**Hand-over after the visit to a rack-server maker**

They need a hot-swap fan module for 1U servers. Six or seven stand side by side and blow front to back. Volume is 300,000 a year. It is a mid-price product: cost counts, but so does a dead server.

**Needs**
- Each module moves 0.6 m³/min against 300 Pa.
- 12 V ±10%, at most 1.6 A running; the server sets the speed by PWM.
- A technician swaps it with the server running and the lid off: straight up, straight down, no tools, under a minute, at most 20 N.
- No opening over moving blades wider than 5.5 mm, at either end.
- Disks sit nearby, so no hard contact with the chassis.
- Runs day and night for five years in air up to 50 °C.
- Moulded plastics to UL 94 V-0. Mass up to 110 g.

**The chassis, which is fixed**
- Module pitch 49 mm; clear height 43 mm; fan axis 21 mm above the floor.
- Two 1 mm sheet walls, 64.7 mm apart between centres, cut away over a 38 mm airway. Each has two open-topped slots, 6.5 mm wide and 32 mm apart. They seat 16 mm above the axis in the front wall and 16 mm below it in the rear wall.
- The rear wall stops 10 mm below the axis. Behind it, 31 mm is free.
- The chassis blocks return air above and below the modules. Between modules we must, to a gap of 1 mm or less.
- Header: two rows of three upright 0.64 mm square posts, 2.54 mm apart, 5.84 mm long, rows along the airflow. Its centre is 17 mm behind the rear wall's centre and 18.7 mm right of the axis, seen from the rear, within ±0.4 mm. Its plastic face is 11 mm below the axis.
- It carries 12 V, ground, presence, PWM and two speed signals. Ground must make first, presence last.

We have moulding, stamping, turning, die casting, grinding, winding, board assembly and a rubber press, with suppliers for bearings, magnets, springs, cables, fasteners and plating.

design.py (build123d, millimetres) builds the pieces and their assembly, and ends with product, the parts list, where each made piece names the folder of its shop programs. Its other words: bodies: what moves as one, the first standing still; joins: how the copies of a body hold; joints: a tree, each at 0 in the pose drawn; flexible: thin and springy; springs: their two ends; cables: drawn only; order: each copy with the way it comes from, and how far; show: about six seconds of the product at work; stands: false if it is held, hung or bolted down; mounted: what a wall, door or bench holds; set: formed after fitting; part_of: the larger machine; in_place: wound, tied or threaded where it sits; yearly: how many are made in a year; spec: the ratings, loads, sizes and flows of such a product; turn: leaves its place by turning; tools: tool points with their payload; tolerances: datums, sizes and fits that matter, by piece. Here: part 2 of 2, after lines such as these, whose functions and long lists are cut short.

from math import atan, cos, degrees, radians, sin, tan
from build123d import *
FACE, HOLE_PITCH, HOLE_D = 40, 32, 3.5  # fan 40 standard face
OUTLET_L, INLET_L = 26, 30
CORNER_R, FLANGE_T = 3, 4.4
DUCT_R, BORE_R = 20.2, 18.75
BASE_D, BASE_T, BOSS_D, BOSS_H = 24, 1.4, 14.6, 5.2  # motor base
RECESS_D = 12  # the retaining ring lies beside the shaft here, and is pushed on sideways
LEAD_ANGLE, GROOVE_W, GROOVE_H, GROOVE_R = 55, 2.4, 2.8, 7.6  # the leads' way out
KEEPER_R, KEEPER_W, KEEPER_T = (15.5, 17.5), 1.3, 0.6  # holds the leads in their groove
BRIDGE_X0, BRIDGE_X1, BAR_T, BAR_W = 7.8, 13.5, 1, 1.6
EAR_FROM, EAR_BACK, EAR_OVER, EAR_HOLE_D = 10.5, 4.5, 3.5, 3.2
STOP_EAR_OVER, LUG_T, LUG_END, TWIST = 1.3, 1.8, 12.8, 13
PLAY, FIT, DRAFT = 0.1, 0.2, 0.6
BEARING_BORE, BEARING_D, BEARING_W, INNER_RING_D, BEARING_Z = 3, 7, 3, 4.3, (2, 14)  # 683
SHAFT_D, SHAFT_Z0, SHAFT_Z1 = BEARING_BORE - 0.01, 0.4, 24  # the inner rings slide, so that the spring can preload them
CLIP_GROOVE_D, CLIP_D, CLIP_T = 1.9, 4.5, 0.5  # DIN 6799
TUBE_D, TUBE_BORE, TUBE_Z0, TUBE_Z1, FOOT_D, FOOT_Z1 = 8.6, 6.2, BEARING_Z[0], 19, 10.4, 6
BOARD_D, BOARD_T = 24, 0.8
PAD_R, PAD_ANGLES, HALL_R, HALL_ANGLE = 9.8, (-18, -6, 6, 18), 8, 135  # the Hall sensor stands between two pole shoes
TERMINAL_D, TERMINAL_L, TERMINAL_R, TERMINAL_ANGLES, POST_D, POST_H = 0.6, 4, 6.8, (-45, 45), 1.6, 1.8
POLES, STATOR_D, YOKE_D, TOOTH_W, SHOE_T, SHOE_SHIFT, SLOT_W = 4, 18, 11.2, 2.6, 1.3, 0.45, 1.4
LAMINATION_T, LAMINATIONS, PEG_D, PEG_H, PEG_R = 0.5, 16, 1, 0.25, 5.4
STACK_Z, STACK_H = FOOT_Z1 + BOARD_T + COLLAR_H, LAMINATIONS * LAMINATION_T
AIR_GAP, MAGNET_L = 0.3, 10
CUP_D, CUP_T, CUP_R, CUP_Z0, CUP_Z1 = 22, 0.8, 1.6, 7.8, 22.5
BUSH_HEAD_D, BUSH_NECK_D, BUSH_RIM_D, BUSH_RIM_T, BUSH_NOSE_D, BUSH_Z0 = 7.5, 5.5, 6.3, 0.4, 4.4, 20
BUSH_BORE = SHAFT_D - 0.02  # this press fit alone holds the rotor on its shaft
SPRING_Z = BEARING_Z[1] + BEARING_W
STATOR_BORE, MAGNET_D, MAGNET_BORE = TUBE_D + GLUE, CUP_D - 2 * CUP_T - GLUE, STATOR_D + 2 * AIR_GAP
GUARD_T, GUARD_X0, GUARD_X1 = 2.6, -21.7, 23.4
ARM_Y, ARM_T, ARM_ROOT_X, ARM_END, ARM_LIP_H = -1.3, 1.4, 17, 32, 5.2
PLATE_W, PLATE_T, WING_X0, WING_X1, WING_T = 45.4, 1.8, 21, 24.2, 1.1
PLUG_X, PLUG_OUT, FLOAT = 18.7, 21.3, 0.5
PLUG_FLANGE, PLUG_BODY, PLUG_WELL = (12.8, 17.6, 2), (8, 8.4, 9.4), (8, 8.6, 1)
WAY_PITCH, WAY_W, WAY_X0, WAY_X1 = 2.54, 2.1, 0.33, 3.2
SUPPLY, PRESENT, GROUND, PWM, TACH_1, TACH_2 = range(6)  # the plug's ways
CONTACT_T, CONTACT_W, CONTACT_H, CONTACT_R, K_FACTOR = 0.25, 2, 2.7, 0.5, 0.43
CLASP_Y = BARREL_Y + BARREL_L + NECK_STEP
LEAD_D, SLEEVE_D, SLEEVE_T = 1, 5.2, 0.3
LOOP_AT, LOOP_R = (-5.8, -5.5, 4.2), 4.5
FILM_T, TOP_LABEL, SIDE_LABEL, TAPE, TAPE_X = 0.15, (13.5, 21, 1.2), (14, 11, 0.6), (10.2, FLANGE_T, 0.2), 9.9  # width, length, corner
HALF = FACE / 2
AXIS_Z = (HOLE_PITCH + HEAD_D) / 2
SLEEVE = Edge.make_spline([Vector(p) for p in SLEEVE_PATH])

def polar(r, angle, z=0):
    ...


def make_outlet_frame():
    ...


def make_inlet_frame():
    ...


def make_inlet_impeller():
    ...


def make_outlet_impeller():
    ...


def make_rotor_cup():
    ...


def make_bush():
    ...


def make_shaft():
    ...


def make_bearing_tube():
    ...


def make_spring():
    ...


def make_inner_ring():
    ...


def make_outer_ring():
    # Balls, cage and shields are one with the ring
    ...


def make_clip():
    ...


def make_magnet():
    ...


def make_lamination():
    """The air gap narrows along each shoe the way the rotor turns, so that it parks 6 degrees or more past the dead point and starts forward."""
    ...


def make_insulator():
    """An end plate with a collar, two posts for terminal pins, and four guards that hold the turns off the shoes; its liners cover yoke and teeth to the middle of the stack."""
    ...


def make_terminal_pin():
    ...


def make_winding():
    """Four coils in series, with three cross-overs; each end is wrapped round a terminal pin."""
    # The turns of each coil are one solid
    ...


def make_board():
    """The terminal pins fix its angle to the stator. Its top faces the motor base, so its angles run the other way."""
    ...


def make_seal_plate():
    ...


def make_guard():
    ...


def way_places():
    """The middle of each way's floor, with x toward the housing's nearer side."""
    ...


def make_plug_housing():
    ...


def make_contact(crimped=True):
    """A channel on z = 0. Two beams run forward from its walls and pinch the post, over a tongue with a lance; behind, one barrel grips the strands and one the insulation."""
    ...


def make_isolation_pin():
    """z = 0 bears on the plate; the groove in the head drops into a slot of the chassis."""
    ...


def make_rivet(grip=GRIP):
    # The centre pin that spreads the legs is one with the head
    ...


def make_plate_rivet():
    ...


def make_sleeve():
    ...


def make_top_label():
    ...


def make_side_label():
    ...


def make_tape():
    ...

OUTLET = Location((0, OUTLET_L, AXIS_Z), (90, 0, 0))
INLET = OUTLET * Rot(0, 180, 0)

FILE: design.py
GUARD, PLATE = OUTLET * Pos(0, 0, OUTLET_L), INLET * Pos(0, 0, INLET_L)
MOTORS = [INLET * Rot(0, 0, 180 - LEAD_ANGLE), OUTLET * Rot(0, 0, LEAD_ANGLE)]
PLUG = Pos(PLUG_X, -PLUG_OUT, AXIS_Z + ARM_Y)
WAYS = [PLUG * place * Location(Plane((WAY_X1 - PLAY - WAY_PITCH / 2, 0, 0), (0, -1, 0), (-1, 0, 0))) for place in way_places()]

def corners(end, row, z=GUARD_T):
    return [end * Pos(side * HOLE_PITCH / 2, row * HOLE_PITCH / 2, z) for side in (-1, 1)]

if __name__ == "__main__":
    tube, board, lamination, insulator, winding = make_bearing_tube(), make_board(), make_lamination(), make_insulator(), make_winding()
    cup, bush, shaft, magnet, spring, clip = make_rotor_cup(), make_bush(), make_shaft(), make_magnet(), make_spring(), make_clip()
    inner_ring, outer_ring, pin, rivet, contact = make_inner_ring(), make_outer_ring(), make_isolation_pin(), make_rivet(), make_contact()
    terminal, plate_rivet = make_terminal_pin(), make_plate_rivet()
    assembly = Compound(children=[
        OUTLET * make_outlet_frame(),  # Outlet frame-1
        INLET * make_inlet_frame(),  # Inlet frame-1
        GUARD * make_guard(),  # Guard-1
        PLATE * make_seal_plate(),  # Seal plate-1
        MOTORS[0] * make_inlet_impeller(),  # Inlet impeller-1
        MOTORS[1] * make_outlet_impeller(),  # Outlet impeller-1
        *[m * tube for m in MOTORS],  # Bearing tube
        *[m * Pos(0, 0, FOOT_Z1 + BOARD_T) * Rot(180, 0, 0) * board for m in MOTORS],  # Driver board
        *[m * Pos(0, 0, STACK_Z + k * LAMINATION_T) * lamination for m in MOTORS for k in range(LAMINATIONS)],  # Lamination
        *[m * end * insulator for m in MOTORS for end in (Pos(0, 0, STACK_Z) * Rot(180, 0, 0), Pos(0, 0, STACK_Z + STACK_H))],  # Insulator
        *[m * Pos(polar(TERMINAL_R, a, STACK_Z - FIT - TERMINAL_L)) * terminal for m in MOTORS for a in TERMINAL_ANGLES],  # Terminal pin
        MOTORS[0] * winding,  # Inlet winding-1
        MOTORS[1] * winding,  # Outlet winding-1
        *[m * Pos(0, 0, z) * outer_ring for m in MOTORS for z in BEARING_Z],  # Bearing outer ring
        *[m * Pos(0, 0, z) * inner_ring for m in MOTORS for z in BEARING_Z],  # Bearing inner ring
        *[m * cup for m in MOTORS],  # Rotor cup
        *[m * bush for m in MOTORS],  # Bush
        *[m * shaft for m in MOTORS],  # Shaft
        *[m * magnet for m in MOTORS],  # Ring magnet
        *[m * Pos(0, 0, SPRING_Z) * spring for m in MOTORS],  # Preload spring
        *[m * Pos(0, 0, BEARING_Z[0] - CLIP_T) * clip for m in MOTORS],  # Retaining ring
        *[at * pin for at in corners(PLATE, 1) + corners(GUARD, -1)],  # Isolation pin
        *[at * rivet for at in corners(GUARD, 1)],  # Push rivet
        *[at * plate_rivet for at in corners(PLATE, -1, PLATE_T)],  # Plate rivet
        PLUG * make_plug_housing(),  # Plug housing-1
        *[at * contact for at in WAYS],  # Contact
        GUARD * make_sleeve(),  # Sleeve-1
        Pos(0, OUTLET_L + INLET_L - FLANGE_T - TOP_LABEL[1] / 2, AXIS_Z + HALF) * make_top_label(),  # Top label-1
        Pos(-HALF, FLANGE_T + SIDE_LABEL[1] / 2, AXIS_Z) * Rot(0, -90, 0) * make_side_label(),  # Side label-1
        Pos(TAPE_X, FLANGE_T / 2, AXIS_Z + HALF) * make_tape(),  # Lead tape-1
    ])


def point(place, *at):
    return list((place * Pos(*at)).position)

def way(place, *along):
    return list((place * Pos(*along)).position - place.position)


def cable(colour, stations):
    return {"d": LEAD_D, "finish": f"{colour} plastic", "through": [["frame", point(p, *at), way(p, *along)] for p, at, along in stations]}


def crimp(contact, toward):
    return WAYS[contact], (0, CLASP_Y, CONTACT_T + LEAD_D * 0.75), (0, toward, 0)


def presence_loop():
    """Ties a contact to ground, so that the server knows that the module is in."""
    return cable("black", [crimp(GROUND, 1), *[(PLUG * Pos(LOOP_AT), polar(LOOP_R, a), polar(1, a + 90)) for a in (90, 180, 270, 350)], crimp(PRESENT, -1)])


def lead(motor, pad, lane, contact, colour):
    """From a pad of the board, out through the strut's groove, along the duct and through the sleeve to a contact."""
    m, side, layer = MOTORS[motor], (pad // 2 - 0.5) * LEAD_D * 1.1, KEEPER_T + (0.55 + pad % 2) * LEAD_D
    x, y, _ = polar(DUCT_R + (0.6 + lane // 4) * LEAD_D, LEAD_ANGLE + 5 - 2.8 * (lane % 4) - lane // 4 * 2)
    spread = polar(1.3, 150 - 60 * (lane % 4) if lane < 4 else 120 + 60 * (lane % 4 + 1))
    stations = [(m, polar(PAD_R, PAD_ANGLES[pad], FOOT_Z1), (0, 0, -1)), (m, (BASE_D / 2, side, layer), (1, 0, 0)), (m, (BORE_R, side, layer), (1, 0, 0)),
                *[(OUTLET, (x, y + slack, z), (0, 0, 1)) for z, slack in ((EAR_BACK - BAR_W / 2, 0), (OUTLET_L / 2, max(lane - 4, 0)), (OUTLET_L - FLANGE_T, 0), (OUTLET_L + 1, 0))],
                *[(GUARD * Location(Plane(SLEEVE @ u, Vector(0, 1, 0).cross(SLEEVE % u), SLEEVE % u)), spread, (0, 0, 1)) for u in (0, 0.35, 0.7, 1)],
                crimp(contact, -1)]
    return cable(colour, stations)


def motor_joins(n, end):
    tube, cup, bush, shaft, board = (f"{name}-{n}" for name in ("Bearing tube", "Rotor cup", "Bush", "Shaft", "Driver board"))
    sheets, pair, winding = [f"Lamination-{(n - 1) * LAMINATIONS + k + 1}" for k in range(LAMINATIONS)], (2 * n - 1, 2 * n), f"{end} winding-1"
    return [[tube, f"{end} frame-1", "overmould"], *[[sheet, tube, "glue"] for sheet in sheets], *[[a, b, "press"] for a, b in zip(sheets, sheets[1:])],
            *[[winding, f"Insulator-{k}", "tie"] for k in pair],
            *[[f"Terminal pin-{k}", other, how] for k in pair for other, how in ((f"Insulator-{pair[0]}", "press"), (winding, "solder"), (board, "solder"))],
            *[[f"Bearing outer ring-{k}", tube, "glue"] for k in pair],
            [cup, f"{end} impeller-1", "overmould"], [bush, cup, "stake"], [shaft, bush, "press"], [f"Ring magnet-{n}", cup, "glue"], [f"Retaining ring-{n}", shaft, "snap"]]


def rotor(n, end):
    return [f"{end} impeller-1", *[f"{name}-{n}" for name in ("Rotor cup", "Bush", "Shaft", "Ring magnet", "Preload spring", "Retaining ring")],
            f"Bearing inner ring-{2 * n - 1}", f"Bearing inner ring-{2 * n}"]


def put(names, direction=None, travel=0):
    return {"put": [names] if isinstance(names, str) else names} | ({"from": list(direction), "travel": travel} if direction else {})


def fan_steps(n, end):
    """One half of the fan: stator, bearings, then the rotor, which is clipped from the joint's side."""
    out, back, first = way(MOTORS[n - 1], 0, 0, 1), way(MOTORS[n - 1], 0, 0, -1), (n - 1) * LAMINATIONS + 1
    # Frame and impeller are moulded round tube and cup, not pushed on; the laminations leave the die as one stack
    # An anvil sets the magnet flush with the cup's rim, and the shaft flush with the bush
    bearing = lambda k: [f"Bearing outer ring-{k}", f"Bearing inner ring-{k}"]
    return [{"group": f"{end} stator", "steps": [
                put(f"Lamination-{first}"), *[put(f"Lamination-{first + k}", out, 5) for k in range(1, LAMINATIONS)],
                put(f"Insulator-{2 * n - 1}", back, 8), put(f"Insulator-{2 * n}", out, 8), put([f"Terminal pin-{2 * n - 1}", f"Terminal pin-{2 * n}"], back, 8),
                {"put": [f"{end} winding-1"], "in_place": "wound"}, put(f"Driver board-{n}", back, 5)]},
            {"group": f"{end} rotor", "steps": [
                put(f"Rotor cup-{n}"), put(f"{end} impeller-1", out, 25), put(f"Bush-{n}", out, 12), put(f"Shaft-{n}", back, 25),
                put(f"Ring magnet-{n}", back, 20), put(f"Preload spring-{n}", back, 25)]},
            put(f"Bearing tube-{n}"), put(f"{end} frame-1", back, 35), put(f"@{end} stator", out, 30), put(bearing(2 * n - 1), back, 10), put(bearing(2 * n), out, 20),
            put(f"@{end} rotor", out, 35), {"put": [f"Retaining ring-{n}"], "path": [way(MOTORS[n - 1], PLAY - (RECESS_D - CLIP_D) / 2, 0, 0), way(MOTORS[n - 1], 0, 0, -8)]}]


YELLOW, GREEN, BLUE = "#f2c811", "#137f78", "#2f78dc"
BLACK, RESIN = "#1c1e20 plastic", "PBT-GF30 V0"
product = {
    "name": "Hot-swap counter-rotating server fan module",
    "yearly": 300000,
    "pieces": {
        "Outlet frame": {"folder": "outlet_frame", "material": RESIN, "finish": BLACK},
        "Inlet frame": {"folder": "inlet_frame", "material": RESIN, "finish": BLACK},
        "Guard": {"folder": "guard", "material": "PC-ABS V0", "finish": "#a5e05a plastic"},
        "Seal plate": {"folder": "seal_plate", "material": "PC-ABS V0", "finish": BLACK},
        "Inlet impeller": {"folder": "inlet_impeller", "material": RESIN, "finish": BLACK},
        "Outlet impeller": {"folder": "outlet_impeller", "material": RESIN, "finish": BLACK},
        "Bearing tube": {"folder": "bearing_tube", "material": "brass C360", "finish": "brass"},
        "Driver board": {"folder": "driver_board", "material": "FR4", "finish": "green plastic"},
        "Lamination": {"folder": "lamination", "material": "electrical steel M400-50A", "finish": "steel"},
        "Insulator": {"folder": "insulator", "material": "PA6 V0", "finish": "white plastic"},
        "Terminal pin": {"bought": f"tinned brass bobbin pin {TERMINAL_D} x {TERMINAL_L}", "material": "brass C260", "finish": "tin", "grams": 0.01},
        # Both take the same PWM, so the turns set the speeds: about 15800 and 12200 rpm. Only the wire is bought; it is wound on the stator
        "Inlet winding": {"bought": "enamelled copper wire 0.21, 4 x 33 turns: fan motor winding 12 V 9 W", "material": "copper", "finish": "copper", "grams": 1.3},
        "Outlet winding": {"bought": "enamelled copper wire 0.18, 4 x 44 turns: fan motor winding 12 V 7.8 W", "material": "copper", "finish": "copper", "grams": 1.3},
        "Bearing outer ring": {"bought": "BEARING 683"},
        "Bearing inner ring": {"bought": "BEARING 683"},
        "Rotor cup": {"folder": "rotor_cup", "material": "steel DC01", "finish": "zinc steel"},
        "Bush": {"folder": "bush", "material": "brass C260", "finish": "brass", "set": True},
        "Shaft": {"folder": "shaft", "material": "stainless steel 420", "finish": "stainless steel"},
        "Ring magnet": {"bought": f"injection-bonded NdFeB ring magnet {MAGNET_D:g} x {MAGNET_BORE:g} x {MAGNET_L}, {POLES} poles, Br 0.5 T", "material": "bonded NdFeB", "finish": "dark grey paint", "grams": 2.7},
        "Preload spring": {"folder": "preload_spring", "material": "spring steel", "finish": "steel"},
        "Retaining ring": {"bought": "DIN6799 1.9"},
        "Isolation pin": {"folder": "isolation_pin", "material": "silicone", "finish": "#a9adb2 rubber"},
        "Push rivet": {"bought": "nylon push rivet for a 3.5 hole, grip 7, V-0", "material": "PA6 V0", "finish": "black plastic", "grams": 0.1, "flexible": True},
        "Plate rivet": {"bought": "nylon push rivet for a 3.5 hole, grip 6.2, V-0", "material": "PA6 V0", "finish": "black plastic", "grams": 0.1, "flexible": True},
        "Plug housing": {"folder": "plug_housing", "material": "PA6 V0", "finish": "#a4a8ac plastic"},
        "Contact": {"folder": "contact", "material": "phosphor bronze", "finish": "tin", "flexible": True, "set": True},
        "Sleeve": {"bought": "heat-shrink sleeve 600 V, shrunk to 5", "material": "rubber", "finish": "black rubber", "grams": 0.1},
        "Top label": {"folder": "top_label", "material": "PET", "finish": "#70767c plastic"},
        "Side label": {"folder": "side_label", "material": "PET", "finish": "#8fcf5a plastic"},
        "Lead tape": {"folder": "lead_tape", "material": "PET", "finish": BLACK},
    },
    "bodies": {"frame": ["Outlet frame-1"], "inlet rotor": rotor(1, "Inlet"), "outlet rotor": rotor(2, "Outlet")},
    "joins": [
        *motor_joins(1, "Inlet"), *motor_joins(2, "Outlet"),
        ["Inlet frame-1", "Outlet frame-1", "snap"],  # a bayonet, of which only the detents snap
        *[[copy, "Inlet frame-1", "snap"] for k in (1, 2) for copy in (f"Isolation pin-{k}", f"Plate rivet-{k}")],
        *[[copy, "Outlet frame-1", "snap"] for k in (1, 2) for copy in (f"Isolation pin-{k + 2}", f"Push rivet-{k}")],
        ["Plug housing-1", "Guard-1", "snap"],  # it floats 0.5 each way under the hooks
        *[[f"Contact-{k}", "Plug housing-1", "snap"] for k in range(1, 7)],
        ["Top label-1", "Inlet frame-1", "glue"], ["Side label-1", "Outlet frame-1", "glue"], ["Lead tape-1", "Outlet frame-1", "glue"],
    ],
    "joints": [{"name": f"{end} fan", "type": "hinge", "on": "frame", "moves": f"{end} rotor", "at": point(m, 0, 0, SPRING_Z), "axis": way(m, 0, 0, 1)}
               for end, m in zip(("inlet", "outlet"), MOTORS)],
    "springs": [{"copy": f"Preload spring-{n}", "from": [f"{end} rotor", point(m, 0, 0, SPRING_Z)], "to": [f"{end} rotor", point(m, 0, 0, BUSH_Z0)]}
                for n, end, m in zip((1, 2), ("inlet", "outlet"), MOTORS)],
    # The motors share supply, ground and PWM; each has its own tachometer contact. One ground lead returns through the presence loop, so no crimp takes more than two
    "cables": [lead(1, 3, 0, SUPPLY, YELLOW), lead(1, 0, 1, TACH_2, GREEN), lead(1, 1, 5, PWM, BLUE), lead(1, 2, 3, PRESENT, "black"),
               lead(0, 3, 6, SUPPLY, YELLOW), lead(0, 0, 4, TACH_1, GREEN), lead(0, 1, 2, PWM, BLUE), lead(0, 2, 7, GROUND, "black"), presence_loop()],
    "order": [
        *fan_steps(2, "Outlet"),
        {"group": "inlet fan", "steps": fan_steps(1, "Inlet")},
        put("@inlet fan", (0, 1, 0), 15) | {"turn": {"at": [0, OUTLET_L, AXIS_Z], "axis": [0, -1, 0], "angle": TWIST}},
        put("Seal plate-1", (0, 0, 1), 45), {"put": ["Guard-1"], "path": [[0, 0, -12], [0, -15, 0]]},
        put(["Plate rivet-1", "Plate rivet-2"], (0, 1, 0), 15), put(["Push rivet-1", "Push rivet-2"], (0, -1, 0), 15),
        put(["Isolation pin-1", "Isolation pin-2"], (0, 1, 0), 30), put(["Isolation pin-3", "Isolation pin-4"], (0, -1, 0), 30),
        {"put": ["Sleeve-1"], "in_place": "threaded"},
        {"group": "plug", "steps": [put("Plug housing-1"), *[put(f"Contact-{k}", (0, 0, 1), 14) for k in range(1, 7)]]},
        # The flange is tilted under the far hook, and snaps past the near one
        {"put": ["@plug"], "turn": {"at": point(PLUG, PLUG_FLANGE[0] / 2, 0, PLUG_FLANGE[2] / 2), "axis": [0, 1, 0], "angle": 17}, "path": [[-1.2, 0, 0.4], [0, 0, 3], [0, -12, 12]]},
        put(["Top label-1", "Lead tape-1"], (0, 0, 1), 5), put("Side label-1", (-1, 0, 0), 5),
    ],
    "show": [{"move": {"inlet fan": 360, "outlet fan": 278}, "seconds": 2}, {"move": {"inlet fan": 2520, "outlet fan": 1946}, "seconds": 4, "steady": True}],
    "tolerances": {"Bush": {"features": [{"at": [BUSH_BORE / 2, 0, CUP_Z1], "size": "H6"}]}, "Shaft": {"features": [{"at": [SHAFT_D / 2, 0, CUP_Z1], "size": "h5"}]}},
    "stands": False, "part_of": "1U rack server", "mounted": [f"Isolation pin-{k}" for k in range(1, 5)],
    "spec": {"volts": 12, "watts": 16.8, "grams": 96, "mates": [["Outlet frame-1", "fan 40"]],
             # No latch: the pins' heads in their slots, the plug's friction and the server's cover keep it in
             "swap": {"pull": [0, 0, 1], "grip": "Guard-1", "tools": False}, "air": {"in": [0, 1, 0], "watts": 120, "rise": 15}, "amps": {f"Contact-{k + 1}": 1.4 for k in (SUPPLY, GROUND)},
             "loads": [{"on": "Plug housing-1", "newtons": 16, "way": [0, 0, up]} for up in (-1, 1)]},
}
